**Background**

A ten-slot network switch carries its fabric cards at the rear. Two identical hot-swap fan trays, side by side, draw warm air from a plenum behind the cards and blow it out at the rear of the chassis. Technicians must be able to change a failed tray while the switch runs.

**Goals**

- One tray alone carries off 600 W with an air rise of 15 K at most.
- A stopped tray lets back no more than 5 l/s at 100 Pa, even without power.
- One person swaps a tray within two minutes, without tools or loose parts, pushing or pulling 100 N at most.
- The grip gives 25 mm of finger room. It and the tray's fixings survive a 600 N pull with the tray still fastened.
- Openings in the face are 5 mm at most. No finger reaches moving blades, even on a tray just pulled out.
- The tray reports speed and faults to the switch, and shows its state at the face.

**Constraints**

- 4,000 a year; factory cost 230 euros at most.
- Mass 4 kg at most; 50 W at most from the chassis's 50 V DC.
- Bay: 234 mm wide, 201 mm high, 110 mm from front flange to connector plane. The plenum opens to its back and left side. The tray may stand 80 mm in front of the flange.
- Bays are 251 mm apart, centre to centre. The post on each side has M4 threads on its centre line, at mid-height and 73 mm above and below. Neighbouring trays share the middle post.
- Seen from the front, a tapered 6 mm guide pin stands 95 mm left of and 66 mm above the bay's middle. A 2 x 6 blind-mate connector, 3 mm pitch, is 56 mm left and 70 mm above, true to the pin within 0.7 mm.
- Indoor use, always upright. Plastics to UL 94 V-0.
- The maker is a sheet-metal and assembly shop. It has no money for dedicated press dies, and one person assembles each tray with hand tools.

## Design

**What the bay and the heat demand**

At a 15 K rise, 600 W needs 600 / (1.2 × 1005 × 15) = 33 l/s. I design for 12 K, or 42 l/s. The resistance of the cards is unknown, so I want several times that flow in free air. For the handle I add a quarter to the 600 N and design for 750 N.

**Moving the air**

1. **One 172 mm fan.** Two 120 mm fans side by side need 240 mm, and the bay has 234. Four 92 mm fans fit, but bring four motors and four leads to pay for and fit. One 172 × 51 mm fan gives 318 CFM, or 150 l/s, in free air. Its throat, 148 mm less a 74 mm hub, is 12,900 mm², so 42 l/s passes at 3.3 m/s.

2. **Inlet at the rear and left.** Four rear windows give about 23,400 mm² and a grid of thirty 16 mm squares in the left wall adds 7,680 mm². The rotor faces the rear, so a wire guard covers it there. Its rings are 7 mm apart in 1.8 mm wire, leaving 5.2 mm.

3. **A face that breathes.** Holes of 4.3 mm at 5.5 mm staggered pitch open 55% of the field. The webs are 1.2 mm, one sheet thickness, which suits a cluster punch.

**Stopping the backflow without power**

4. **Slats that fall shut.** A motor-driven louvre needs power and costs more. One large flap has no room to swing. I hang sixteen slats from pins along their top edges, in front of the fan. A 1.2 mm PC-ABS blade weighs about 14 Pa over its own area, so the fan's 300 Pa at no flow starts it; how far it opens is to be tested. A stop at 75° keeps it short of level, so weight always returns it. Suction from the other tray then presses it onto its seat.

5. **Eight rows, two banks.** The blades are 17.5 mm long and their open tips reach 17.2 mm ahead of the pivots. The plates behind the handle's feet leave 19.4 mm. Seven rows would need 20.7 mm blades reaching 20.3 mm, which would strike them. A centre upright cuts the span of the 4 mm bars from 187 to 86.5 mm. For the same load per length, they bend about twenty times less.

6. **Frame, foam and retainer.** The slats drop into grooves open to the front, and a steel retainer shuts them in. Six steel standoffs carry its screws' load past the plastic. Foam, 3 mm thick and squeezed by 1 mm, seals the frame to the fan plate and presses it forward.

**A smooth box in a tight bay**

7. **Folded sheet, screwed together.** A drawn shell needs press dies, and welding burns off the zinc. I use a floor-and-rear body, a lid, two walls and a fan plate, all in 1.2 mm zinc-coated DX51D, which needs no finish. The 25 outer M3 screws sit in countersinks 0.85 mm deep, flush with the sheet. Behind the flange the box is 232.6 × 199.6 mm, leaving 1.4 mm of play in all, both in width and in height.

8. **The fan plate ties front to back.** Its flanges run from 11 to 46.7 mm behind the face and bridge the seam between cover and box at 26 mm. The plate also closes the way round the fan but for small gaps at its corners, so little air circulates inside.

**Fastening and pulling**

9. **Two screws left, one right.** Four corner screws would make neighbouring trays fight for the same threads in the shared post. Here the right ear lies between the next tray's left ears, with 3 mm between them in height. Each spring-loaded captive screw travels 7 mm, ten turns of M4. Drawn back, its tip is flush with the ear.

10. **A stronger cover.** At 750 N, centred, the single right screw takes 375 N, 9.6 mm from the cover's side wall. Spread evenly over the ear's 82 mm that is 375 × 9.6 / 19.7 = 183 MPa. The peak beside the screw is higher. DX51D has no assured yield at that level, so the cover is steel of the S355 class, cold-rolled HC380LA, zinc plated and powder coated.

11. **A diagonal handle.** A level bar across the middle would pull on perforated sheet. On the diagonal, the feet sit near the folded corners, where 2.5 mm backers spread the load towards the rims. The upper right corner stays free for the lights. The A356 bar is 22 × 10 mm and spans 257 mm. With its legs sharing the bending, 750 × 257 / 7 = 27.5 N·m over about 220 mm³ gives 125 MPa, against a yield around 170.

**Docking live**

12. **A floating connector.** The guide pin enters a 6.5 mm hole, with 0.25 mm of play each way. Added to the 0.7 mm allowed, the error is 0.95 mm. The connector floats 1.2 mm and its funnel is 2.5 mm. Earth and return pins are 10.5 mm long, power 9 and enable 7.5, so power can make and break with the fan switched off, once the circuit obeys enable.

13. **Board under the lid.** It is to fuse and soft-start the fan's supply. A 5 V converter with its own fuse is to keep reporting when the fan's fuse blows. The circuit is not drawn here. Two LEDs at the upper right show state and identity.

**Making 4,000 a year**

- Cover, body, lid, walls, fan plate: turret punched and, except for the flat walls, folded with one 1.2 mm inside radius. No dedicated press dies.
- Retainer and backers: flat, laser cut.
- Slats (64,000 a year) and frame: injection moulded in V-0 PC-ABS. The slats' tool parts through the pivot axis, the frame's at the seat.
- Handle: gravity die cast with 2° of draft on the legs, then heat-treated to T6, drilled, tapped and powder coated.
- Label and insulator: die-cut film.
- Control board and light board: FR4, etched, soldered and tested.
- Bought: fan, guard, captive screws, connectors, clinch nuts, standoffs, screws, washers, LEDs, foam, grommet, tie.

**Assembly order**

1. Press nuts and standoffs into the sheet pieces; flare the captive screws into the cover.
2. Thread the light lead through the fan plate. Add fan, guard, foam, frame, slats and retainer. Check that every slat falls shut.
3. Fit insulator and control board to the lid.
4. Fit handle, backers, lights and label to the cover.
5. Hang the connector in the body, then add the fan unit and lid. Plug in the leads through the open sides.
6. Fit the left wall, then the cover with its light lead, then the right wall.

**Check against the brief**

- 600 W at 15 K: to be tested. I estimate 80 to 115 l/s against 33 needed.
- Backflow of 5 l/s: to be tested. Estimated gaps of 370 mm² at the slats and 80 mm² at the fan plate's corners pass 0.62 × 450 mm² × 12.9 m/s = 3.6 l/s. The play round the tray is unsealed and not counted; its leak must be added, and a seal if the sum passes 5.
- Swap in two minutes: to be tested. No loose parts: met. No tools: not shown; fastened, the knobs lie 8.5 mm behind the face, with 1.8 mm each side between trays, and must be longer if fingers can't turn them.
- Push of 100 N: to be tested. Connector 30 N, friction from its offset about 15 and from weight 10 make 55 N.
- Finger room: met, 33 mm under the straight bar.
- 600 N pull: to be tested. By the sums at 750 N, the handle reaches about three quarters of its yield if its feet hold; if they slip and tilt, 750 × 257 / 4 / 220 = 219 MPa exceeds it. The feet's hold and the right ear's peak beside the screw, also for an off-centre pull, are not worked out, and must be before release.
- Face openings: met, 4.3 mm. Blades out of reach: met, 5.2 mm at the guard.
- Reporting and lights: board, leads and LEDs provided; the circuit is still to be drawn and tested.
- Mass: met, 3.5 kg. Power: to be measured at 50 V; 42 W is the fan's 40 at 48 V and a guessed 2 for the board.
- Bay, posts and connector: met, 110 mm deep behind the flange. Front room: met, 69 mm.
- V-0: specified for slats, frame, insulator and connectors, each grade to be checked at its thickness; to be confirmed for the fan's rotor, boards, LEDs, label, foam, grommet, tie and lead insulation.
- Hand assembly: met but for step 1, which needs the shop's press.
- Cost: not costed, and due before release. One fan, a shutter without a motor, pre-coated sheet and no press dies serve it.

Trade-offs I accept:

- One fan means no reserve within a tray; the second tray is the reserve.
- The shutter works only upright and is not airtight.
- A shorted fan is left to its fuse, with no electronic current limit.
- The light lead must be plugged in with the cover held off.

design.py (build123d, millimetres) builds the pieces and their assembly, and ends with product, the parts list, where each made piece names the folder of its shop programs. Its other words: bodies: what moves as one, the first standing still; joins: how the copies of a body hold; joints: a tree, each at 0 in the pose drawn; holds_by: the pair that keeps a setting, or hand, or load; flexible: thin and springy; stops: copies that meet at the end of a range; cables: drawn only; order: each copy with the way it comes from, and how far; show: about six seconds of the product at work; stands: false if it is held, hung or bolted down; mounted: what a wall, door or bench holds; set: formed after fitting; hosted: borne by the machine named in part_of; part_of: the larger machine; yearly: how many are made in a year; spec: the ratings, loads, sizes and flows of such a product; tools: tool points with their payload. Part 1 of 2:

FILE: design.py
"""Hot-swap fabric fan tray. Air enters at the rear and left, and leaves through a backflow shutter and the perforated face.
Sizes count from the middle of the face: x to the right, y to the rear, z up."""
import math

from build123d import *


# Box and sheet
W, H, D = 233, 200, 136
T, R = 1.2, 1.2  # sheet and inside bend radius
BEND = T + R
RIM, SEAM = 26, 0.3  # depth of the cover, and its gap to body and lid
FIT = 0.2  # the cover's play on the fan plate, a side: its rims are free at the corners, and their screws spring them shut
BOX_W, BOX_H = W - 2 * FIT, H - 2 * FIT
RELIEF, WING = 1.6, BEND + 0.4  # bend reliefs; where the cover's top and bottom rims widen over its corners
BOX_L, BOX_Y = D - RIM - SEAM, (D + RIM + SEAM) / 2  # length and middle of the box behind the cover
FLANGE, LID_FLANGE, FLOOR_NOTCH = 11.8, 14, 13  # flanges of lid and body

# Ears and captive screws
EAR_X, EAR_Z, TAB_Z, EAR_R = 133, 44, 41, 2
THUMB_X, THUMB_Z, THUMB_HOLE = 125.5, 73, 6.4
THUMBS = [(-THUMB_X, THUMB_Z), (-THUMB_X, -THUMB_Z), (THUMB_X, 0)]
PAD_W, PAD_L, PAD_R, PAD_H = 10.4, 16, 3, 1.2  # the pad closes short of the ear's edge
PAD_Y = RIM - T - PAD_H
FLARE_D, FLARE_H = 8.4, 0.8  # the ferrule's rolled end, in the pad's hollow
KNOB_D, KNOB_L, KNOB_Y, THUMB_TRAVEL = 14.4, 12.5, 1.5, 7

# Grille: staggered columns, each with its reach above and below the middle in half pitches
VENT_D, VENT_PITCH = 4.3, 5.5
VENT_UP = [15, 20, 23, 26, 27, 28, 29, 30, 31, 30, *[31, 32] * 11, 31, 30, 31, 30, 29, 28, 27, 26, 23, 22, 19]
VENT_DOWN = [15, 20, 23, 24, 27, 28, 29, 30, *[31, 30] * 4, 31, 32, 31, 30, 31, 30, 31, 32, *[31, 30] * 6, 29, 28, 27, 24, 23, 22, 17]
VENT_COLUMNS = [[((i - len(VENT_UP) // 2) * VENT_PITCH * math.sqrt(3) / 2, k * VENT_PITCH / 2) for k in range(-down, up + 1, 2)]
                for i, (up, down) in enumerate(zip(VENT_UP, VENT_DOWN))]

# Inlet grid of the left wall
CELL, CELL_PITCH, GRID_Y, GRID_Z, GRID_COUNT = 16, 17.7, 98.5, -2, (3, 10)

# Chassis connector: it floats on two posts in the rear sheet, beside the guide hole
DOCK_AT, DOCK_SIZE, DOCK_PITCH = (-56, 70), (29, 16, 22), 3
DOCK_FLOAT, DOCK_FUNNEL, DOCK_DEPTH = 1.2, 2.5, 16
DOCK_PINS = (10.5, 9, 9, 9, 7.5, 10.5)  # length of each pair: earth and return make first, presence and enable last
DOCK_SPAN, DOCK_EAR, DOCK_POST_L, WASHER_T = 46, 3.5, 5, 0.8
DOCK_POSTS = [(DOCK_AT[0] + s * DOCK_SPAN / 2, DOCK_AT[1]) for s in (-1, 1)]
DOCK_WINDOW = tuple(at + s * (size / 2 + DOCK_FLOAT + 0.3) for at, size in zip(DOCK_AT, DOCK_SIZE) for s in (-1, 1))

# Rear of the body: it rises to the lid and is screwed to its flange; windows as (x0, x1, z0, z1)
REAR_TOP, GUSSET_TOP, GUSSET_X = BOX_H / 2 - 0.5, 79, 102
GUIDE, GUIDE_D = (-95, 66), 6.5
WINDOW_X, WINDOW_SPANS, MULLION = 104.5, [(-88, -72), (-53, 52)], 16
WINDOWS = [DOCK_WINDOW, *((*x, *z) for x in ((-WINDOW_X, -MULLION / 2), (MULLION / 2, WINDOW_X)) for z in WINDOW_SPANS)]
BEAD_W, BEAD_H, BEAD_R = 6, 1.2, 1.5
BEADS = [((0, (WINDOW_SPANS[0][1] + WINDOW_SPANS[1][0]) / 2), 200, 0), ((0, 0), 108, 90)]  # middle, length, angle

# Handle: an oval bar on the face's diagonal
HANDLE_W, HANDLE_T, HANDLE_EDGE, HANDLE_DRAFT = 22, 10, 3.5, 2
HANDLE_SPAN, HANDLE_H, HANDLE_R, HANDLE_ANGLE = 257, 38, 23, 40  # on the bar's centre line
HANDLE_LEG = HANDLE_H - HANDLE_R
HANDLE_TAP, HANDLE_DRILL, M5_CLEAR = 11.5, 14, 5.5  # M5
HANDLE_FEET = [(s * HANDLE_SPAN / 2 * math.cos(math.radians(HANDLE_ANGLE)), -s * HANDLE_SPAN / 2 * math.sin(math.radians(HANDLE_ANGLE))) for s in (-1, 1)]
BACKER_T, BACKER_L, BACKER_TIP, BACKER_EDGE = 2.5, 42, 6, 14.5
BACKER_CORNERS = [(x - BACKER_EDGE, y - BACKER_EDGE) for x, y in ((0, 0), (0, BACKER_L), (BACKER_TIP, BACKER_L), (BACKER_L, BACKER_TIP), (BACKER_L, 0))]

# Fan and its plate: 172 x 51 round frame, M4 on a 162 circle
FAN_D, FAN_L, FAN_FLANGE, FAN_THROAT, FAN_PCD, HUB_D = 172, 51, 4, 148, 162, 74
PLATE_Y, PLATE_LIP, PLATE_OPENING = 45.5, 11, FAN_THROAT
PLATE_SIDE_Z = BOX_H / 2 - LID_FLANGE - 1
FAN_Y = PLATE_Y + T
FAN_BOLTS = [(sx * FAN_PCD / 2 / math.sqrt(2), sz * FAN_PCD / 2 / math.sqrt(2)) for sx in (-1, 1) for sz in (-1, 1)]
FAN_NUT_HOLE = 5.4
GUARD_EYE, GUARD_WIRE, GUARD_RISE, GUARD_RINGS = 2, 1.8, 5, range(7, 71, 7)
GUARD_RIM = (75, 4)  # radius and height of the low ring over the blades' tips
GROMMET, GROMMET_HOLE, GROMMET_BORE, GROMMET_D = (105, 76), 10, 8, 13  # passes the light lead's plug
TIE, TIE_HOLE, TIE_H = (82, 76), 4.8, 6

# Shutter
SLAT_PITCH, SLAT_ROWS, SLAT_OPEN = 22.5, 8, 75
BAR, BAR_T, WALL, RIB_D, DRAFT = 4, 2.6, 2.4, 7, 1
UPRIGHT, PORT_W, PORT_H = 14, 86.5, SLAT_PITCH - BAR
PORT_X = (UPRIGHT + PORT_W) / 2
PORTS = [(s * PORT_X, (k - (SLAT_ROWS - 1) / 2) * SLAT_PITCH) for s in (-1, 1) for k in range(SLAT_ROWS)]
PIN_D, PIN_L, END_PLAY, NOTCH, LAND, PIVOT_DROP = 2.4, 2, 0.3, 2.8, 3.8, 2.5  # pivots
LEDGE, LEDGE_GAP = 1.5, 0.2  # ledges lie behind a shut blade's ends, and a lip behind its spine
OPENING = (PORT_W - 2 * LEDGE, PORT_H - PIVOT_DROP)
OPENINGS = [(x, z - PIVOT_DROP / 2) for x, z in PORTS]
SHUTTER_POST_L = 25  # steel standoffs take the screws' load past the plastic
GASKET_W, GASKET_T, GASKET_SQUEEZE = 4, 3, 1  # foam seals the skirt and presses the frame on the retainer
SEAT_Y = FAN_Y - SHUTTER_POST_L + NOTCH / 2
PIVOTS = [(x, z + PORT_H / 2 - PIVOT_DROP) for x, z in PORTS]
SLAT_L, SLAT_H, SLAT_T = PORT_W - 1.4, 17.5, PIN_D / 2
FRAME_W, FRAME_H, FRAME_D = UPRIGHT + 2 * (PORT_W + LAND), SLAT_ROWS * SLAT_PITCH + BAR, PLATE_Y - SEAT_Y - GASKET_T + GASKET_SQUEEZE
FRAME_BOLTS = [(0, 86.5), (0, -86.5), *((sx * 100.5, sz * 57) for sx in (-1, 1) for sz in (-1, 1))]
EYE_D, EYE_HOLE, M3_CLEAR = 9, 4.6, 3.4
RETAINER_Y, RETAINER_W, RETAINER_H, RETAINER_WINDOW = SEAT_Y - NOTCH / 2 - T, 210, 191, (PORT_W + 0.8, 183)

# Lights and label
LEDS, LED_HOLE, LED_PITCH = [(104.5, 83), (104.5, 77.5)], 4, 2.54  # set high enough to leave the label a web under its lower window
LABEL_AT, LABEL_SIZE, LABEL_HOLE = (99.5, 84), (29, 20), 3
FILM, CORNER = 0.25, 1  # thickness of the films; corner radius of films and boards
LIGHT_AT, LIGHT_SIZE, LIGHT_Y, PCB = (104, 79), (18, 31), 5, 1.6
LIGHT_POSTS, LIGHT_SOCKET_AT = [(99, 90), (109, 90)], (108.5, 69.5)

# Control board under the lid, as (x, y)
BOARD_AT, BOARD_SIZE, POST_L, POST_D, PCB_HOLE = (-15, 106), (188, 46), 6, 4.2, 3.2
BOARD_Z = BOX_H / 2 - POST_L
INSULATOR_HOLE, INSULATOR_MARGIN = 5, 1.5
BOARD_POSTS = [(-104, 122), (-15, 122), (72, 122), (0, 95)]
SUPPLY_PLUG_AT, SUPPLY_PLUG, SUPPLY_PITCH = (-90, 102), (14, 8.3, 10), 2  # place, size with its header, pitch
FAN_PLUG_AT, FAN_PLUG, FAN_PITCH = (54, 108), (12.4, 5.8, 10), 2.5
LIGHT_PLUG_AT, LIGHT_PLUG, LIGHT_PITCH = (70, 108), (8.2, 4.2, 7.3), 1.25

# Flush M3 screws into clinch nuts: each seat lies on the outside, with its z outward
SINK_D, SINK_HOLE, CLINCH_HOLE, PEG_D, PEG_H = 5.5, 3.8, 4.2, 3, 0.6
RIM_SCREW_Y, PLATE_SCREW_Y, REAR_SCREW_Y = 16.5, 32.5, 129
RIM_SCREW_X, CORNER_SCREW_X, RIM_SCREW_Z, PLATE_SCREW_X = 73, 106, 52, 99
REAR_SCREW_Z, LID_SCREW_Z, PEG_X, PEG_Y = (-75, 67.5), 91, 82, 37
BACK_SCREW_X = (-80, 0, 80)


def level(s, x, y):
    """A seat on the top (s = 1) or the floor."""
    return Location(Plane((x, y, s * BOX_H / 2), x_dir=(1, 0, 0), z_dir=(0, 0, s)))


def side(s, z, y):
    """A seat on the right (s = 1) or the left."""
    return Location(Plane((s * BOX_W / 2, y, z), x_dir=(0, 1, 0), z_dir=(s, 0, 0)))


def back(x, z):
    """A seat on the rear."""
    return Location(Plane((x, D, z), x_dir=(1, 0, 0), z_dir=(0, 1, 0)))


def front(y):
    """The plane y behind the face, with its z to the front."""
    return Plane.XZ.offset(-y)


BOTH = (-1, 1)
RIM_SEATS = [*(level(s, x, RIM_SCREW_Y) for s in BOTH for x in (-RIM_SCREW_X, RIM_SCREW_X)), *(level(1, s * CORNER_SCREW_X, RIM_SCREW_Y) for s in BOTH),
             *(side(s, z, RIM_SCREW_Y) for s in BOTH for z in (-RIM_SCREW_Z, RIM_SCREW_Z))]
COVER_SEATS = [seat * Pos(0, 0, FIT) for seat in RIM_SEATS]
FLOOR_SEATS, LID_SEATS = ([level(up, s * PLATE_SCREW_X, PLATE_SCREW_Y) for s in BOTH] for up in BOTH)
PEG_SEATS = [level(1, s * PEG_X, PEG_Y) for s in BOTH]
WALL_PLATE_SEATS = [side(s, 0, PLATE_SCREW_Y) for s in BOTH]
WALL_BODY_SEATS = [side(s, z, REAR_SCREW_Y) for s in BOTH for z in REAR_SCREW_Z]
WALL_LID_SEATS = [side(s, LID_SCREW_Z, REAR_SCREW_Y) for s in BOTH]
WALL_SEATS = WALL_PLATE_SEATS + WALL_BODY_SEATS + WALL_LID_SEATS
BACK_SEATS = [back(x, LID_SCREW_Z) for x in BACK_SCREW_X]
PLATE_SEATS = RIM_SEATS + FLOOR_SEATS + LID_SEATS + WALL_PLATE_SEATS
LID_NUT_SEATS = WALL_LID_SEATS + BACK_SEATS
SCREW_SEATS = FLOOR_SEATS + LID_SEATS + BACK_SEATS + WALL_SEATS + COVER_SEATS
NUT_SEATS = PLATE_SEATS + WALL_BODY_SEATS + LID_NUT_SEATS
FACE_HOLES = [(M5_CLEAR, HANDLE_FEET), (LED_HOLE, LEDS), (POST_D, LIGHT_POSTS)]
PLATE_HOLES = [(FAN_NUT_HOLE, FAN_BOLTS), (POST_D, FRAME_BOLTS), (GROMMET_HOLE, [GROMMET]), (TIE_HOLE, [TIE])]
UP, DOWN = (Align.CENTER, Align.CENTER, Align.MIN), (Align.CENTER, Align.CENTER, Align.MAX)


def flange(corner, out, up, width, height):
    """A bend and its leg. corner: the middle of the sharp outer corner; the flat runs out to it, and the leg stands up from it."""
    with BuildPart() as part:
        with BuildSketch(Plane(corner, x_dir=out, z_dir=Vector(out).cross(Vector(up)))):
            with BuildLine():
                arc = CenterArc((-BEND, BEND), R + T / 2, -90, 90)
                Line(arc @ 1, (-T / 2, height))
            trace(line_width=T)
        extrude(amount=width / 2, both=True)
    return part.part


def countersinks(seats):
    depth = (SINK_D - SINK_HOLE) / 2
    with BuildPart() as part:
        with Locations(*seats):
            Cone(SINK_HOLE / 2, SINK_D / 2, depth, align=DOWN)
            Cylinder(SINK_HOLE / 2, T, align=DOWN)
    return part.part


def under(seats, d, length=T):
    """Rounds that begin on the outside of the inner sheet: its holes, and the pegs in them."""
    with BuildPart() as part:
        with Locations(*(seat * Pos(0, 0, -T) for seat in seats)):
            Cylinder(d / 2, length, align=DOWN)
    return part.part


def make_cover():
    wide, high = W - 2 * BEND, H - 2 * BEND
    holes = [Pos(at) * Wire.make_circle(d / 2) for d, places in [*FACE_HOLES, *((VENT_D, column) for column in VENT_COLUMNS)] for at in places]
    with BuildPart() as pan:
        for s in BOTH:
            add(flange((0, 0, s * H / 2), (0, 0, s), (0, 1, 0), wide, RIM))
            with Locations((0, (RIM + WING) / 2, s * (H - T) / 2)):
                Box(W, RIM - WING, T)
            add(flange((s * W / 2, 0, 0), (s, 0, 0), (0, 1, 0), high, RIM))
        # Ears: two on the left, and one on the right that nests between those of the next tray
        for s, z0, z1 in ((-1, EAR_Z, high / 2), (-1, -high / 2, -EAR_Z), (1, -TAB_Z, TAB_Z)):
            with BuildSketch(Plane.YZ.offset(s * W / 2)):
                with Locations((RIM, (z0 + z1) / 2)):
                    Rectangle(2 * BEND, z1 - z0)
                with Locations(*((RIM, z) for z in (z0 - RELIEF / 2, z1 + RELIEF / 2) if abs(z) < high / 2)):
                    SlotOverall(2 * (BEND + T), RELIEF)
            extrude(amount=-s * T, mode=Mode.SUBTRACT)
            add(flange((s * (W / 2 - T), RIM, (z0 + z1) / 2), (0, 1, 0), (s, 0, 0), z1 - z0, EAR_X - W / 2 + T))
        tips = pan.edges().filter_by(Axis.Y).group_by(Axis.X)
        fillet(tips[0] + tips[-1], EAR_R)
        for y, mode in ((PAD_Y, Mode.ADD), (PAD_Y + T, Mode.SUBTRACT)):
            with BuildSketch(front(y)):
                with Locations(*THUMBS):
                    RectangleRounded(PAD_W, PAD_L, PAD_R)
            extrude(amount=-PAD_H, taper=-45, mode=mode)
        with BuildSketch(front(PAD_Y)):
            with Locations(*THUMBS):
                Circle(THUMB_HOLE / 2)
        extrude(amount=-T, mode=Mode.SUBTRACT)
        add(countersinks(COVER_SEATS), mode=Mode.SUBTRACT)
        add(Solid.extrude(Plane.XZ * Face(Wire.make_rect(wide, high), holes), (0, T, 0)))
    return pan.part


def wall_seats(s):
    return [seat for seat in WALL_SEATS if seat.position.X * s > 0]


def make_wall(s):
    """The left wall (s = -1) has the inlet grid; the right one is closed"""
    with BuildPart() as wall:
        with BuildSketch(Plane.YZ.offset(s * BOX_W / 2)):
            with Locations((BOX_Y, 0)):
                Rectangle(BOX_L, BOX_H)
            if s < 0:
                with Locations((GRID_Y, GRID_Z)), GridLocations(CELL_PITCH, CELL_PITCH, *GRID_COUNT):
                    Rectangle(CELL, CELL, mode=Mode.SUBTRACT)
        extrude(amount=-s * T)
        add(countersinks(wall_seats(s)), mode=Mode.SUBTRACT)
    return wall.part


def make_left_wall():
    return make_wall(-1)


def make_right_wall():
    return make_wall(1)


def make_lid():
    with BuildPart() as lid:
        with Locations((0, BOX_Y, BOX_H / 2)):
            Box(BOX_W - 2 * (T + BEND), BOX_L, T, align=DOWN)
        for s in BOTH:
            add(flange((s * (BOX_W / 2 - T), BOX_Y, BOX_H / 2), (s, 0, 0), (0, 0, -1), BOX_L, LID_FLANGE))
        # The rear flange lies inside the body's rear sheet, and takes the connector's thrust from it
        with BuildSketch(Plane.XY.offset(BOX_H / 2)):
            with Locations((0, D)):
                Rectangle(2 * GUSSET_X, 2 * (T + BEND))
                with GridLocations(2 * GUSSET_X + RELIEF, 0, 2, 1):
                    SlotOverall(2 * (BEND + 2 * T), RELIEF, rotation=90)
        extrude(amount=-T, mode=Mode.SUBTRACT)
        add(flange((0, D - T, BOX_H / 2), (0, 1, 0), (0, 0, -1), 2 * GUSSET_X, LID_FLANGE))
        add(under(LID_NUT_SEATS, CLINCH_HOLE), mode=Mode.SUBTRACT)
        add(countersinks(LID_SEATS), mode=Mode.SUBTRACT)
        # Half-sheared pegs locate the lid on the fan plate
        add(under(PEG_SEATS, PEG_D, PEG_H))
        with Locations(*PEG_SEATS):
            Cylinder(PEG_D / 2, PEG_H, align=DOWN, mode=Mode.SUBTRACT)
        with Locations(*(level(1, *at) for at in BOARD_POSTS)):
            Hole(POST_D / 2, T)
    return lid.part


def make_body():
    """Floor and windowed rear in one, with flanges for the walls."""
    half, foot = BOX_W / 2 - T, BEND - BOX_H / 2
    with BuildPart() as body:
        with BuildSketch(front(D)):
            with Locations((0, (GUSSET_TOP + foot) / 2)):
                Rectangle(2 * (half - BEND), GUSSET_TOP - foot)
            with Locations((0, GUSSET_TOP)):
                Rectangle(2 * GUSSET_X, 2 * (REAR_TOP - GUSSET_TOP))
            for x0, x1, z0, z1 in WINDOWS:
                with Locations(((x0 + x1) / 2, (z0 + z1) / 2)):
                    Rectangle(x1 - x0, z1 - z0, mode=Mode.SUBTRACT)
            with Locations(GUIDE):  # takes the bay's 6 mm guide pin, and keys the tray
                Circle(GUIDE_D / 2, mode=Mode.SUBTRACT)
            with Locations(*DOCK_POSTS):
                Circle(POST_D / 2, mode=Mode.SUBTRACT)
        extrude(amount=T)
        # Low beads stiffen the crossbars
        for y, mode in ((D - BEAD_H - T, Mode.ADD), (D - BEAD_H, Mode.SUBTRACT)):
            with BuildSketch(front(y)):
                for at, length, angle in BEADS:
                    with Locations(at):
                        RectangleRounded(length, BEAD_W, BEAD_R, rotation=angle)
            extrude(amount=-BEAD_H, taper=-45, mode=mode)
        add(flange((0, D, -BOX_H / 2), (0, 0, -1), (0, -1, 0), 2 * (half - BEND), BOX_L))
        for s in BOTH:
            add(flange((s * half, D, (GUSSET_TOP + foot) / 2), (s, 0, 0), (0, -1, 0), GUSSET_TOP - foot, FLANGE))
            add(flange((s * half, BOX_Y - FLOOR_NOTCH / 2, -BOX_H / 2), (s, 0, 0), (0, 0, 1), BOX_L - FLOOR_NOTCH, FLANGE))
        add(under(WALL_BODY_SEATS, CLINCH_HOLE), mode=Mode.SUBTRACT)
        add(countersinks(FLOOR_SEATS + BACK_SEATS), mode=Mode.SUBTRACT)
    return body.part


def make_fan_plate():
    """A pan whose flanges bridge the seam between cover and body"""
    x, z = BOX_W / 2 - T, BOX_H / 2 - T
    with BuildPart() as plate:
        with BuildSketch(front(FAN_Y)):
            Rectangle(2 * (x - BEND), 2 * (z - BEND))
            Circle(PLATE_OPENING / 2, mode=Mode.SUBTRACT)
            for d, places in PLATE_HOLES:
                with Locations(*places):
                    Circle(d / 2, mode=Mode.SUBTRACT)
        extrude(amount=T)
        for s in BOTH:
            add(flange((0, FAN_Y, s * z), (0, 0, s), (0, -1, 0), 2 * (x - BEND), FAN_Y - PLATE_LIP))
            add(flange((s * x, FAN_Y, 0), (s, 0, 0), (0, -1, 0), 2 * PLATE_SIDE_Z, FAN_Y - PLATE_LIP))
        add(under(PLATE_SEATS, CLINCH_HOLE), mode=Mode.SUBTRACT)
        add(under(PEG_SEATS, M3_CLEAR), mode=Mode.SUBTRACT)
    return plate.part


def notches():
    """The room of each slat: a groove for its spine, walled at both ends and open to the front, where the retainer shuts it."""
    with BuildPart() as part:
        with Locations(*PIVOTS):
            Box(PORT_W + 2 * (PIN_L + END_PLAY), NOTCH, NOTCH)
            Box(PORT_W, PIVOT_DROP, NOTCH, align=(Align.CENTER, Align.MIN, Align.CENTER))
        with Locations(*PORTS):
            Box(PORT_W, PORT_H, 2 * LEDGE_GAP)
        with Locations(*OPENINGS):
            Box(*OPENING, NOTCH)
    return part.part


def make_shutter_frame():
    """z = 0 is the seat on which the slats close; the skirt behind it spreads the fan's air over all ports"""
    with BuildPart() as frame:
        with BuildSketch():
            Rectangle(FRAME_W, FRAME_H)
            RectangleRounded(FRAME_W - 2 * WALL, FRAME_H - 2 * WALL, 1, mode=Mode.SUBTRACT)
        extrude(amount=-FRAME_D, taper=DRAFT)
        with BuildSketch():
            with GridLocations(UPRIGHT - WALL, 0, 2, 1):
                Rectangle(WALL, FRAME_H - WALL)
        extrude(amount=-RIB_D, taper=DRAFT)
        with BuildSketch():
            Rectangle(FRAME_W - WALL, FRAME_H - WALL)
            with Locations(*OPENINGS):
                Rectangle(*OPENING, mode=Mode.SUBTRACT)
        extrude(amount=-BAR_T)
        for d, mode in ((EYE_D, Mode.ADD), (EYE_HOLE, Mode.SUBTRACT)):
            with BuildSketch():
                with Locations(*FRAME_BOLTS):
                    Circle(d / 2)
            extrude(amount=-BAR_T, mode=mode)
        with BuildSketch():
            with GridLocations(2 * PORT_X, 0, 2, 1), GridLocations(PORT_W + LAND, 0, 2, 1):
                Rectangle(LAND, FRAME_H)
        extrude(amount=NOTCH / 2)
        add(notches(), mode=Mode.SUBTRACT)
    return frame.part

def make_slat():
    """Hangs from its spine along x; the blade lies before the axis, so its weight brings it to the seat, where backflow presses it shut."""
    lug_top = PIVOT_DROP * math.cos(math.radians(SLAT_OPEN))
    with BuildPart() as slat:
        Cylinder(PIN_D / 2, PORT_W + 2 * PIN_L, rotation=(0, 90, 0))  # its ends locate the slat, so the blade never meets a land
        with Locations((0, -SLAT_H / 2)):
            Box(SLAT_L, SLAT_H, SLAT_T, align=UP)
        # Two lugs meet the bar above when the slat is open
        with Locations((0, lug_top)), GridLocations(SLAT_L - 10, 0, 2, 1):
            Box(4, SLAT_T, 3.5, align=(Align.CENTER, Align.MAX, Align.MIN))
    return slat.part


def make_retainer():
    """Shuts the slats' notches; its middle strip is the upright behind the grille."""
    with BuildPart() as retainer:
        with BuildSketch():
            Rectangle(RETAINER_W, RETAINER_H)
            with GridLocations(2 * PORT_X, 0, 2, 1):
                Rectangle(*RETAINER_WINDOW, mode=Mode.SUBTRACT)
            with Locations(*FRAME_BOLTS):
                Circle(M3_CLEAR / 2, mode=Mode.SUBTRACT)
        extrude(amount=T)
    return retainer.part


def handle_section(inset=0):
    """An oval of four arcs, with its thickness along x."""
    a, b, r = HANDLE_W / 2 - inset, HANDLE_T / 2 - inset, HANDLE_EDGE - inset
    crown = ((a - r) ** 2 + b**2 - r**2) / (2 * (b - r))
    x, y = r * (crown - b) / (crown - r), crown * (a - r) / (crown - r)
    with BuildSketch() as oval:
        with BuildLine():
            for s in BOTH:
                ThreePointArc((s * x, -y), (s * b, 0), (s * x, y))
                ThreePointArc((-x, s * y), (0, s * a), (x, s * y))
        make_face()
    return oval.sketch


def make_handle_casting():
    half, taper = HANDLE_SPAN / 2, HANDLE_LEG * math.tan(math.radians(HANDLE_DRAFT))
    with BuildPart() as handle:
        with BuildLine(Plane.XZ) as path:
            corner = TangentArc((-half, HANDLE_LEG), (HANDLE_R - half, HANDLE_H), tangent=(0, 1))
            back = Line(corner @ 1, (half - HANDLE_R, HANDLE_H))
            TangentArc(back @ 1, (half, HANDLE_LEG), tangent=(1, 0))
        with BuildSketch(Location((-half, 0, HANDLE_LEG))):
            add(handle_section())
        sweep(path=path.line)
        for s in BOTH:
            for z, inset in ((0, taper), (HANDLE_LEG, 0)):
                with BuildSketch(Location((s * half, 0, z))):
                    add(handle_section(inset))
            loft()
    return handle.part


def make_handle():
    with BuildPart() as handle:
        add(make_handle_casting())
        with GridLocations(HANDLE_SPAN, 0, 2, 1):
            Cylinder(2.5, HANDLE_TAP, align=UP, mode=Mode.SUBTRACT)
            Cylinder(2.1, HANDLE_DRILL, align=UP, mode=Mode.SUBTRACT)
    return handle.part


def make_backer():
    """Lies inside the cover's corner, and carries the pull of a handle's foot out to both rims"""
    with BuildPart() as backer:
        with BuildSketch():
            Polygon(*reversed(BACKER_CORNERS), align=None)
            Circle(M5_CLEAR / 2, mode=Mode.SUBTRACT)
        extrude(amount=BACKER_T)
    return backer.part


def sheet(size, at, holes, thickness):
    """A rounded plate about its own middle, which lies at "at"."""
    with BuildPart() as plate:
        with BuildSketch():
            RectangleRounded(*size, CORNER)
            for d, places in holes:
                with Locations(*((x - at[0], y - at[1]) for x, y in places)):
                    Circle(d / 2, mode=Mode.SUBTRACT)
        extrude(amount=thickness)
    return plate.part


def make_label():
    return sheet(LABEL_SIZE, LABEL_AT, [(LABEL_HOLE, LEDS)], FILM)


def make_insulator():
    return sheet([v + 2 * INSULATOR_MARGIN for v in BOARD_SIZE], BOARD_AT, [(INSULATOR_HOLE, BOARD_POSTS)], FILM)


def make_control_board():
    """Its parts face down in the tray, so its y runs to the front."""
    return sheet(BOARD_SIZE, (BOARD_AT[0], -BOARD_AT[1]), [(PCB_HOLE, [(x, -y) for x, y in BOARD_POSTS])], PCB)


def make_light_board():
    leads = [(x + s * LED_PITCH / 2, z) for x, z in LEDS for s in BOTH]
    return sheet(LIGHT_SIZE, LIGHT_AT, [(PCB_HOLE, LIGHT_POSTS), (0.9, leads)], PCB)


# Bought parts
def make_fan_housing():
    """z = 0 is the outlet face. Ribs between the flanges take the through screws' load."""
    throat, rim = FAN_THROAT / 2, FAN_D / 2
    with BuildPart() as housing:
        with BuildSketch(Plane.XZ):
            Polygon((throat, 0), (throat, 8 - FAN_L), (throat + 2.5, -FAN_L), (rim, -FAN_L), (rim, FAN_FLANGE - FAN_L), (throat + 2.5, FAN_FLANGE - FAN_L),
                    (throat + 2.5, -FAN_FLANGE), (rim, -FAN_FLANGE), (rim, 0), align=None)
        revolve(axis=Axis.Z)
        with Locations(*FAN_BOLTS):
            Cylinder(4.75, FAN_L, align=DOWN)
            Hole(2.25)
        Cylinder(HUB_D / 2, 6, align=DOWN)
        with PolarLocations((throat + HUB_D / 2) / 2, 4, 30):
            Box(throat - HUB_D / 2 + 2, 6, 6, align=DOWN)
        Cylinder(28, 36, align=DOWN)
        with Locations((0, 0, -4)):
            Cylinder(4.03, 32, align=DOWN, mode=Mode.SUBTRACT)
    return housing.part


def make_fan_rotor():
    hub, tip, middle = HUB_D / 2, FAN_THROAT / 2 - 1.5, -28
    with BuildPart() as blade:
        for radius, chord, pitch in ((hub - 9, 42, 55), (tip, 72, 28)):
            with BuildSketch(Plane.YZ.offset(radius)):
                with Locations((0, middle)):
                    Rectangle(chord, 2.2, rotation=pitch)
        loft()
        Cylinder(tip, FAN_L, align=DOWN, mode=Mode.INTERSECT)
    with BuildPart() as rotor:
        with Locations((0, 0, -8)):
            Cylinder(hub, FAN_L - 10, align=DOWN)
        fillet(rotor.edges().sort_by(Axis.Z)[0], 5)
        with PolarLocations(0, 5):
            add(blade.part)
        with Locations((0, 0, -8)):
            Cylinder(hub - 6, FAN_L - 13, align=DOWN, mode=Mode.SUBTRACT)
        with Locations((0, 0, -5)):
            Cylinder(4, FAN_L - 8, align=DOWN)
        with PolarLocations(18, 5):
            Hole(2.5)
    return rotor.part


def make_guard():
    """Wire rings on four cranked spokes; z = 0 lies on the fan's inlet flange"""
    bolt, low, high = FAN_PCD / 2, GUARD_EYE / 2, GUARD_EYE / 2 + GUARD_RISE
    with BuildPart() as spoke:
        with BuildLine(Plane.XZ) as path:
            FilletPolyline((bolt - 3, low), (bolt - 5.5, low), (bolt - 9, high), (GUARD_RINGS[0] - 2, high), radius=2)
        with BuildSketch(Plane(path.line @ 0, x_dir=(0, 0, -1), z_dir=path.line % 0)):
            Circle(GUARD_WIRE / 2)
        sweep()
        with Locations((bolt, 0)):
            add(make_ring(4.5, (8.5, 0, GUARD_EYE)))
    with BuildPart() as guard:
        with PolarLocations(0, 4, 45):
            add(spoke.part)
        with Locations((0, 0, high + GUARD_WIRE - 0.5)):
            for radius in GUARD_RINGS:
                Torus(radius, GUARD_WIRE / 2)
        with Locations((0, 0, GUARD_RIM[1])):
            Torus(GUARD_RIM[0], GUARD_WIRE / 2)
    return guard.part


def make_gasket():
    with BuildPart() as gasket:
        with BuildSketch():
            Rectangle(FRAME_W - WALL + GASKET_W, FRAME_H - WALL + GASKET_W)
            Rectangle(FRAME_W - WALL - GASKET_W, FRAME_H - WALL - GASKET_W, mode=Mode.SUBTRACT)
        extrude(amount=GASKET_T)
    return gasket.part


def make_cable_tie():
    """z = 0 lies on the plate: a split barb below, and the strap drawn round both leads above"""
    with BuildPart() as tie:
        Cylinder(TIE_HOLE / 2 - 0.1, T, align=DOWN)
        with Locations((0, 0, -T)):
            Cone(1.8, TIE_HOLE / 2 + 0.4, 4, align=DOWN)
        Box(1.6, 2 * TIE_HOLE, T + 4, align=DOWN, mode=Mode.SUBTRACT)
        Box(7, 7, 3, align=UP)
        with BuildSketch(Plane.YZ):
            with Locations((0, TIE_H)):
                Circle(3.4)
                Circle(2.4, mode=Mode.SUBTRACT)
        extrude(amount=1.25, both=True)
    return tie.part


def make_ferrule():
    """z = 0 bears on the pad; the shank is flared behind it, which holds in sheet of any hardness."""
    top = PAD_Y - KNOB_Y - KNOB_L + 2
    with BuildPart() as ferrule:
        Cylinder(THUMB_HOLE / 2, T, align=DOWN)
        with Locations((0, 0, -T)):
            Cylinder(FLARE_D / 2, FLARE_H, align=DOWN)
        Cylinder(5, top, align=UP)
        with Locations((0, 0, top)):
            Cylinder(6, 1, align=DOWN)
        Hole(2.4)
    return ferrule.part


def make_thumb_screw():
    """z = 0 is the knob's top; its M4 thread goes into the chassis."""
    with BuildPart() as screw:
        Cylinder(KNOB_D / 2, KNOB_L, align=DOWN)
        chamfer(screw.edges().filter_by(GeomType.CIRCLE), 0.7)
        with Locations((0, 0, -2)), PolarLocations(KNOB_D / 2, 36):
            Box(0.6, 0.6, KNOB_L - 2, rotation=(0, 0, 45), align=DOWN, mode=Mode.SUBTRACT)
        with Locations((0, 0, 1 - KNOB_L)):
            Cylinder(6.1, THUMB_TRAVEL + 1, align=UP, mode=Mode.SUBTRACT)
            Cylinder(5.1, 1, align=DOWN, mode=Mode.SUBTRACT)
        Cylinder(2, RIM - KNOB_Y, align=DOWN)
        with BuildSketch():
            Circle(4.7)
            Circle(4.4, mode=Mode.SUBTRACT)
            Rectangle(8.8, 1)
        extrude(amount=-0.8, mode=Mode.SUBTRACT)
        add(cross(5, 2.2), mode=Mode.SUBTRACT)
    return screw.part


def cross(span, depth):
    with BuildPart() as recess:
        with BuildSketch():
            Rectangle(span, span / 4.5)
            Rectangle(span / 4.5, span)
        extrude(amount=-depth)
        Cone(span / 6, span / 2, depth, align=DOWN, mode=Mode.INTERSECT)
    return recess.part


def make_flush_screw():
    """M3 with an undercut head, low enough to seat within one sheet."""
    with BuildPart() as screw:
        Cone(SINK_HOLE / 2, SINK_D / 2, (SINK_D - SINK_HOLE) / 2, align=DOWN)
        Cylinder(1.5, 5, align=DOWN)
        add(cross(3, 1.5), mode=Mode.SUBTRACT)
    return screw.part


def make_pan_screw(d, length, head_d, head_h):
    with BuildPart() as screw:
        Cylinder(head_d / 2, head_h, align=UP)
        fillet(screw.edges().sort_by(Axis.Z)[-1], head_h / 2)
        Cylinder(d / 2, length, align=DOWN)
        add(Pos(0, 0, head_h) * cross(d, d / 2), mode=Mode.SUBTRACT)
    return screw.part


def make_cap_screw():
    """M4, through guard and fan into the plate."""
    with BuildPart() as screw:
        Cylinder(3.5, 4, align=UP)
        Cylinder(2, 60, align=DOWN)
        with BuildSketch(Plane.XY.offset(4)):
            RegularPolygon(1.5, 6, major_radius=False)
        extrude(amount=-2.2, mode=Mode.SUBTRACT)
    return screw.part


def make_button_screw():
    """M5 with a low head, which the open slats pass."""
    with BuildPart() as screw:
        with BuildSketch(Plane.XZ):
            with BuildLine():
                shank = Polyline((1.9, 2.75), (0, 2.75), (0, -12), (2.5, -12), (2.5, 0), (4.75, 0), (4.75, 0.4))
                RadiusArc(shank @ 1, shank @ 0, -5.5)
            make_face()
        revolve(axis=Axis.Z)
        with BuildSketch(Plane.XY.offset(2.75)):
            RegularPolygon(1.5, 6, major_radius=False)
        extrude(amount=-1.8, mode=Mode.SUBTRACT)
    return screw.part


def make_ring(bore, *steps):
    """A stack of rounds (d, z0, z1) with a bore: standoffs, clinch nuts, washers, the grommet, the guard's eyes."""
    with BuildPart() as ring:
        for d, z0, z1 in steps:
            with Locations((0, 0, z0)):
                Cylinder(d / 2, z1 - z0, align=UP)
        Hole(bore / 2)
    return ring.part


def make_led():
    with BuildPart() as led:
        Cylinder(1.5, 5.16, align=UP)
        fillet(led.edges().sort_by(Axis.Z)[-1], 1.45)
        Cylinder(1.9, 1, align=UP)
        with GridLocations(LED_PITCH, 0, 2, 1):
            Box(0.5, 0.5, 4, align=DOWN)
    return led.part


def make_dock():
    """Drawer connector; z = 0 is its funnelled mouth. It floats by the play of its ears' holes on the posts."""
    with BuildPart() as dock:
        Box(*DOCK_SIZE, align=UP)
        Box(*(v - 2 * (DOCK_FUNNEL + 1) for v in DOCK_SIZE[:2]), DOCK_DEPTH, align=UP, mode=Mode.SUBTRACT)
        chamfer(dock.faces().sort_by(Axis.Z)[0].inner_wires()[0].edges(), DOCK_FUNNEL)
        with BuildSketch(Plane.XY.offset(T)):
            SlotCenterToCenter(DOCK_SPAN, 13)
            Rectangle(*DOCK_SIZE[:2], mode=Mode.SUBTRACT)
            with GridLocations(DOCK_SPAN, 0, 2, 1):
                Circle(POST_D / 2 + DOCK_FLOAT, mode=Mode.SUBTRACT)
        extrude(amount=DOCK_EAR)
        for k, length in zip(ways(len(DOCK_PINS)), DOCK_PINS):
            with Locations((k * DOCK_PITCH, 0, DOCK_DEPTH)), GridLocations(0, DOCK_PITCH, 1, 2):
                Cylinder(0.5, length, align=DOWN)
    return dock.part


def make_plug(length, width, height):
    with BuildPart() as plug:
        Box(length, width, 0.7 * height, align=UP)
        Box(length - 2, width - 1, height, align=UP)
    return plug.part


def ways(count):
    """The places of a row of contacts, in pitches from its middle."""
    return [k - (count - 1) / 2 for k in range(count)]


CENTRE = Pos(0, 0, H / 2)


def on(y, at=(0, 0)):
    """Faces the front, y behind the face."""
    return CENTRE * Location(front(y)) * Pos(at)


def hung(at, drop=0):
    """Faces down, from the control board's back."""
    return CENTRE * Pos(*at, BOARD_Z - drop) * Rot(180, 0, 0)


if __name__ == "__main__":
    BACK = Rot(180, 0, 0)
    slat, ferrule, thumb_screw, flush_screw, led = make_slat(), make_ferrule(), make_thumb_screw(), make_flush_screw(), make_led()
    backer, handle_screw, washer = make_backer(), make_button_screw(), make_ring(3.2, (9, 0, WASHER_T))
    clinch_nut, fan_nut = make_ring(3, (CLINCH_HOLE, -0.9, 0), (6.3, 0, 1.5)), make_ring(4, (FAN_NUT_HOLE, -0.9, 0), (7.9, 0, 2))
    fan_screw, small_screw = make_cap_screw(), make_pan_screw(3, 5, 5.6, 2.4)
    board_post, light_post, shutter_post, dock_post = (make_ring(3, (POST_D, 0, length)) for length in (POST_L, LIGHT_Y, SHUTTER_POST_L, DOCK_POST_L))
    grommet = make_ring(GROMMET_BORE, (GROMMET_D, -T - 1.5, -T), (GROMMET_HOLE, -T, 0), (GROMMET_D, 0, 1.5)) + make_ring(4, (GROMMET_HOLE, -T / 2, 0))
    assembly = Compound(children=[
        CENTRE * make_body(),  # Body-1
        CENTRE * make_cover(),  # Cover-1
        CENTRE * make_lid(),  # Lid-1
        CENTRE * make_left_wall(),  # Left wall-1
        CENTRE * make_right_wall(),  # Right wall-1
        CENTRE * make_fan_plate(),  # Fan plate-1
        on(0) * Rot(0, 0, -HANDLE_ANGLE) * make_handle(),  # Handle-1
        *[on(T + BACKER_T, at) * Rot(0, 0, 90 * s) * backer for s, at in zip(BOTH, HANDLE_FEET)],  # Backer
        on(PLATE_Y) * make_gasket(),  # Shutter gasket-1
        on(SEAT_Y) * make_shutter_frame(),  # Shutter frame-1
        *[on(SEAT_Y, at) * slat for at in PIVOTS],  # Slat
        on(RETAINER_Y + T) * make_retainer(),  # Retainer-1
        on(0, LABEL_AT) * make_label(),  # Label-1
        CENTRE * Pos(*BOARD_AT, BOX_H / 2 - T - FILM) * make_insulator(),  # Insulator-1
        hung(BOARD_AT) * make_control_board(),  # Control board-1
        on(LIGHT_Y + PCB, LIGHT_AT) * make_light_board(),  # Light board-1
        on(FAN_Y) * make_fan_housing(),  # Fan housing-1
        on(FAN_Y) * make_fan_rotor(),  # Fan rotor-1
        on(FAN_Y + FAN_L) * BACK * make_guard(),  # Finger guard-1
        *[on(PAD_Y, at) * ferrule for at in THUMBS],  # Ferrule
        *[on(KNOB_Y, at) * Rot(0, 0, 30) * thumb_screw for at in THUMBS],  # Thumb screw
        on(LIGHT_Y, LEDS[0]) * led,  # Status LED-1
        on(LIGHT_Y, LEDS[1]) * make_led(),  # ID LED-1
        on(D, DOCK_AT) * make_dock(),  # Chassis connector-1
        hung(SUPPLY_PLUG_AT, PCB) * Rot(0, 0, 90) * make_plug(*SUPPLY_PLUG),  # Supply connector-1
        hung(FAN_PLUG_AT, PCB) * make_plug(*FAN_PLUG),  # Fan connector-1
        hung(LIGHT_PLUG_AT, PCB) * make_plug(*LIGHT_PLUG),  # Light connector-1
        on(LIGHT_Y + PCB, LIGHT_SOCKET_AT) * BACK * Rot(0, 0, 90) * make_plug(*LIGHT_PLUG),  # Light connector-2
        on(PLATE_Y, GROMMET) * grommet,  # Grommet-1
        on(FAN_Y, TIE) * BACK * make_cable_tie(),  # Cable tie-1
        *[CENTRE * seat * flush_screw for seat in SCREW_SEATS],  # Flush screw
        *[CENTRE * seat * Pos(0, 0, -2 * T) * BACK * clinch_nut for seat in NUT_SEATS],  # Clinch nut
        *[on(T + BACKER_T, at) * BACK * handle_screw for at in HANDLE_FEET],  # Handle screw
        *[on(PLATE_Y, at) * fan_nut for at in FAN_BOLTS],  # Fan nut
        *[on(FAN_Y + FAN_L + GUARD_EYE, at) * BACK * fan_screw for at in FAN_BOLTS],  # Fan screw
        *[on(FAN_Y, at) * shutter_post for at in FRAME_BOLTS],  # Shutter standoff
        *[on(RETAINER_Y, at) * small_screw for at in FRAME_BOLTS],  # Shutter screw
        *[hung(at, -POST_L) * board_post for at in BOARD_POSTS],  # Board standoff
        *[on(0, at) * BACK * light_post for at in LIGHT_POSTS],  # Light standoff
        *[on(D, at) * dock_post for at in DOCK_POSTS],  # Float standoff
        *[on(D - DOCK_POST_L, at) * washer for at in DOCK_POSTS],  # Float washer
        *[on(D - DOCK_POST_L - WASHER_T, at) * small_screw for at in DOCK_POSTS],  # Float screw
        *[hung(at, PCB) * small_screw for at in BOARD_POSTS],  # Board screw
        *[on(LIGHT_Y + PCB, at) * BACK * small_screw for at in LIGHT_POSTS],  # Board screw
    ])


def copies(name, last, first=1):
    return [f"{name}-{k}" for k in range(first, last + 1)]


def point(x, y, z):
    return [x, y, z + H / 2]


def lead(d, finish, *through):
    return {"d": d, "finish": finish, "through": [["tray", point(*at), list(way)] for at, way in through]}


def put(names, way, travel):
    return {"put": names, "from": way, "travel": travel}


def nut(seat):
    return f"Clinch nut-{NUT_SEATS.index(seat) + 1}"


def by_side(seats, name, outward):
    """One step for the fasteners of each side."""
    sides = {}
    for seat in seats:
        sides.setdefault(tuple(round(v) * outward for v in Plane(seat).z_dir), []).append(name(seat))
    return [put(names, way, 10) for way, names in sides.items()]


def drive(seats):
    return by_side(seats, lambda seat: f"Flush screw-{SCREW_SEATS.index(seat) + 1}", 1)


def clinch(seats):
    return by_side(seats, nut, -1)


FRONT, REAR, ABOVE, BELOW, LEFT, RIGHT = [0, -1, 0], [0, 1, 0], [0, 0, 1], [0, 0, -1], [-1, 0, 0], [1, 0, 0]
SLATS, THUMB_NUMBERS = range(1, len(PIVOTS) + 1), range(1, len(THUMBS) + 1)
FAN = "fan 172 x 51 48 V 40 W 318 CFM 300 Pa, 4300 rpm, ribbed frame, ball bearings, PWM and tachometer leads"
CAPTIVE = "flare-in captive panel screw M4, spring-loaded, knurled knob, float 0.4"
ZINC = {"material": "galvanised steel DX51D", "finish": "zinc steel"}
LEAD_X, LEAD_Z = FAN_D / 2 * math.cos(math.radians(30)), FAN_D / 2 * math.sin(math.radians(30))  # the fan's leads leave along a strut
PLUG_Z = BOARD_Z - PCB
SUPPLY_CORES = [("green", "black"), ("red", "red"), ("white", "grey"), ("yellow", "brown"), ("blue", "orange"), ("green", "black")]
BUNDLE = [(-1.6, 0), (-0.8, -1.4), (0, 0), (0.8, -1.4), (-0.8, 1.4), (0.3, 1.6), (1.3, 1.1), (1.7, 0)]  # the eight cores in the tie
TIED = [((TIE[0], FAN_Y + TIE_H + y, TIE[1] + z), LEFT) for y, z in BUNDLE]

product = {
    "name": "Fabric fan tray", "yearly": 4000, "part_of": "modular network switch", "stands": False, "mounted": ["Cover-1", "Body-1"],
    "pieces": {
        "Body": {"folder": "body", **ZINC},
        "Cover": {"folder": "cover", "material": "structural steel S355", "finish": "#b4b5b1 paint"},
        "Lid": {"folder": "lid", **ZINC},
        "Left wall": {"folder": "left_wall", **ZINC},
        "Right wall": {"folder": "right_wall", **ZINC},
        "Fan plate": {"folder": "fan_plate", **ZINC},
        "Retainer": {"folder": "retainer", **ZINC},
        "Backer": {"folder": "backer", **ZINC},
        "Handle": {"folder": "handle", "material": "aluminium A356", "finish": "#dcdde0 paint"},  # A356-T6
        "Shutter frame": {"folder": "shutter_frame", "material": "PC-ABS V0", "finish": "#b4b5b1 plastic"},
        "Slat": {"folder": "slat", "material": "PC-ABS V0", "finish": "#8c8d8a plastic"},
        "Label": {"folder": "label", "material": "PC", "finish": "#c2c4be plastic"},
        "Insulator": {"folder": "insulator", "material": "PC V0", "finish": "black plastic"},
        "Control board": {"folder": "control_board", "material": "FR4", "finish": "green plastic"},
        "Light board": {"folder": "light_board", "material": "FR4", "finish": "green plastic"},
        "Fan housing": {"bought": FAN, "material": "aluminium", "finish": "black paint", "grams": 560},
        "Fan rotor": {"bought": FAN, "material": "PA6-GF30", "finish": "black plastic", "grams": 260},
        "Finger guard": {"bought": f"wire finger guard for a {FAN_D} mm fan", "material": "steel", "finish": "chrome", "grams": 50},

        "Ferrule": {"bought": CAPTIVE, "material": "stainless steel", "finish": "stainless steel", "grams": 4, "set": True},
        # A stainless screw in an aluminium knob, with its spring inside, is drawn as one piece
        "Thumb screw": {"bought": CAPTIVE, "material": "stainless steel", "finish": "stainless steel", "grams": 6, "hosted": True,
                        "threads": [{"male": True, "d": 4, "pitch": 0.7, "from": [0, 0, -KNOB_L], "to": [0, 0, KNOB_Y - RIM]}]},
        "Status LED": {"bought": "LED 3 mm, green and red, two leads", "material": "epoxy", "finish": "clear", "grams": 0.1},
        "ID LED": {"bought": "LED 3", "finish": "clear"},
        "Chassis connector": {"bought": f"blind-mate drawer connector 2 x 6, panel mount, float {DOCK_FLOAT}, staged crimp pins, 3 A a pin, mates under 30 N",
                              "material": "PBT-GF30 V0", "finish": "black plastic", "grams": 14},
        # Each header and its plug are drawn as one piece: the header is soldered, the plug is crimped to its lead and put in last
        "Supply connector": {"bought": "12-pole latching header with plug, two rows, 2 pitch, 3 A", "material": "PA6 V0", "finish": "white plastic", "grams": 2},
        "Fan connector": {"bought": "4-pole friction-lock header with plug, 2.5 pitch, 3 A", "material": "PA6 V0", "finish": "white plastic", "grams": 1},
        "Light connector": {"bought": "4-pole latching header with plug, 1.25 pitch, 1 A", "material": "PA6 V0", "finish": "white plastic", "grams": 0.4},
        "Shutter gasket": {"bought": f"self-adhesive foam tape {GASKET_W} x {GASKET_T}, flame-retardant", "material": "foam", "finish": "black rubber", "grams": 1.5},
        "Grommet": {"bought": f"grommet {GROMMET_BORE} x {GROMMET_HOLE} with a slit diaphragm", "material": "rubber", "finish": "black rubber", "grams": 0.4},
        "Cable tie": {"bought": "push-mount cable tie 2.5 wide, for a 4.8 hole", "material": "PA6", "finish": "white plastic", "grams": 0.4, "flexible": True},
        "Flush screw": {"bought": "undercut countersunk screw M3x5, cross recess, nylon patch", "material": "steel", "finish": "zinc steel", "grams": 0.3,
                        "threads": [{"male": True, "d": 3, "pitch": 0.5, "from": [0, 0, -1], "to": [0, 0, -5]}]},
        "Clinch nut": {"bought": "CLINCH M3"},
        "Handle screw": {"bought": "ISO7380 M5x12 with nylon patch"},
        "Fan nut": {"bought": "CLINCH M4"},
        "Fan screw": {"bought": "ISO4762 M4x60 with nylon patch"},
        "Shutter standoff": {"bought": "STANDOFF M3x25"},
        "Shutter screw": {"bought": "ISO7045 M3x5 with nylon patch"},
        "Board standoff": {"bought": "STANDOFF M3x6"},
        "Light standoff": {"bought": "STANDOFF M3x5"},  # the hardened grade, for sheet to HRB 88
        "Float standoff": {"bought": "STANDOFF M3x5"},
        "Float washer": {"bought": "wide washer ISO 7093 3.2 x 9 x 0.8", "material": "steel", "finish": "zinc steel", "grams": 0.35},
        "Float screw": {"bought": "ISO7045 M3x5 with nylon patch"},
        "Board screw": {"bought": "ISO7045 M3x5 with nylon patch"},
    },
    "bodies": {"tray": ["Body-1"], "rotor": ["Fan rotor-1"], **{f"slat {k}": [f"Slat-{k}"] for k in SLATS},
               **{f"screw {k}": [f"Thumb screw-{k}"] for k in THUMB_NUMBERS}},
    "joins": [
        # Nuts and standoffs are self-clinching: pressing drives the sheet into a groove in each shank
        *([nut(seat), holder, "press"] for holder, seats in (("Fan plate-1", PLATE_SEATS), ("Body-1", WALL_BODY_SEATS), ("Lid-1", LID_NUT_SEATS)) for seat in seats),
        *([name, "Fan plate-1", "press"] for name in copies("Shutter standoff", 6) + copies("Fan nut", 4)),
        *([name, "Body-1", "press"] for name in copies("Float standoff", 2)),
        *([name, "Lid-1", "press"] for name in copies("Board standoff", 4)),
        *([name, "Cover-1", "press"] for name in copies("Light standoff", 2)),
        *([name, "Cover-1", "stake"] for name in copies("Ferrule", 3)),
        *([f"{name} connector-1", "Control board-1", "solder"] for name in ("Supply", "Fan", "Light")),
        *([name, "Light board-1", "solder"] for name in ("Status LED-1", "ID LED-1", "Light connector-2")),
        ["Grommet-1", "Fan plate-1", "snap"], ["Cable tie-1", "Fan plate-1", "snap"],
        ["Label-1", "Cover-1", "glue"], ["Insulator-1", "Lid-1", "glue"], ["Shutter gasket-1", "Fan plate-1", "glue"],
    ],
    "joints": [
        {"name": "fan", "type": "hinge", "on": "tray", "moves": "rotor", "at": point(0, FAN_Y, 0), "axis": REAR},
        *({"name": f"slat {k}", "type": "hinge", "on": "tray", "moves": f"slat {k}", "at": point(x, SEAT_Y, z), "axis": [-1, 0, 0],
           "range": [0, SLAT_OPEN], "holds_by": "load"} for k, (x, z) in zip(SLATS, PIVOTS)),
        # A captive screw follows its pitch only in the chassis; clear of it, it turns and slides freely and its spring lifts it
        *({"name": f"screw {k}", "type": "screw", "pitch": 0.7, "on": "tray", "moves": f"screw {k}", "at": point(x, PAD_Y, z), "axis": REAR,
           "range": [0, THUMB_TRAVEL / 0.7 * 360], "hosted": True} for k, (x, z) in zip(THUMB_NUMBERS, THUMBS)),
    ],
    "stops": [{"joint": f"slat {k}", "at": at, "between": [f"Slat-{k}", "Shutter frame-1"]} for k in SLATS for at in (0, SLAT_OPEN)],
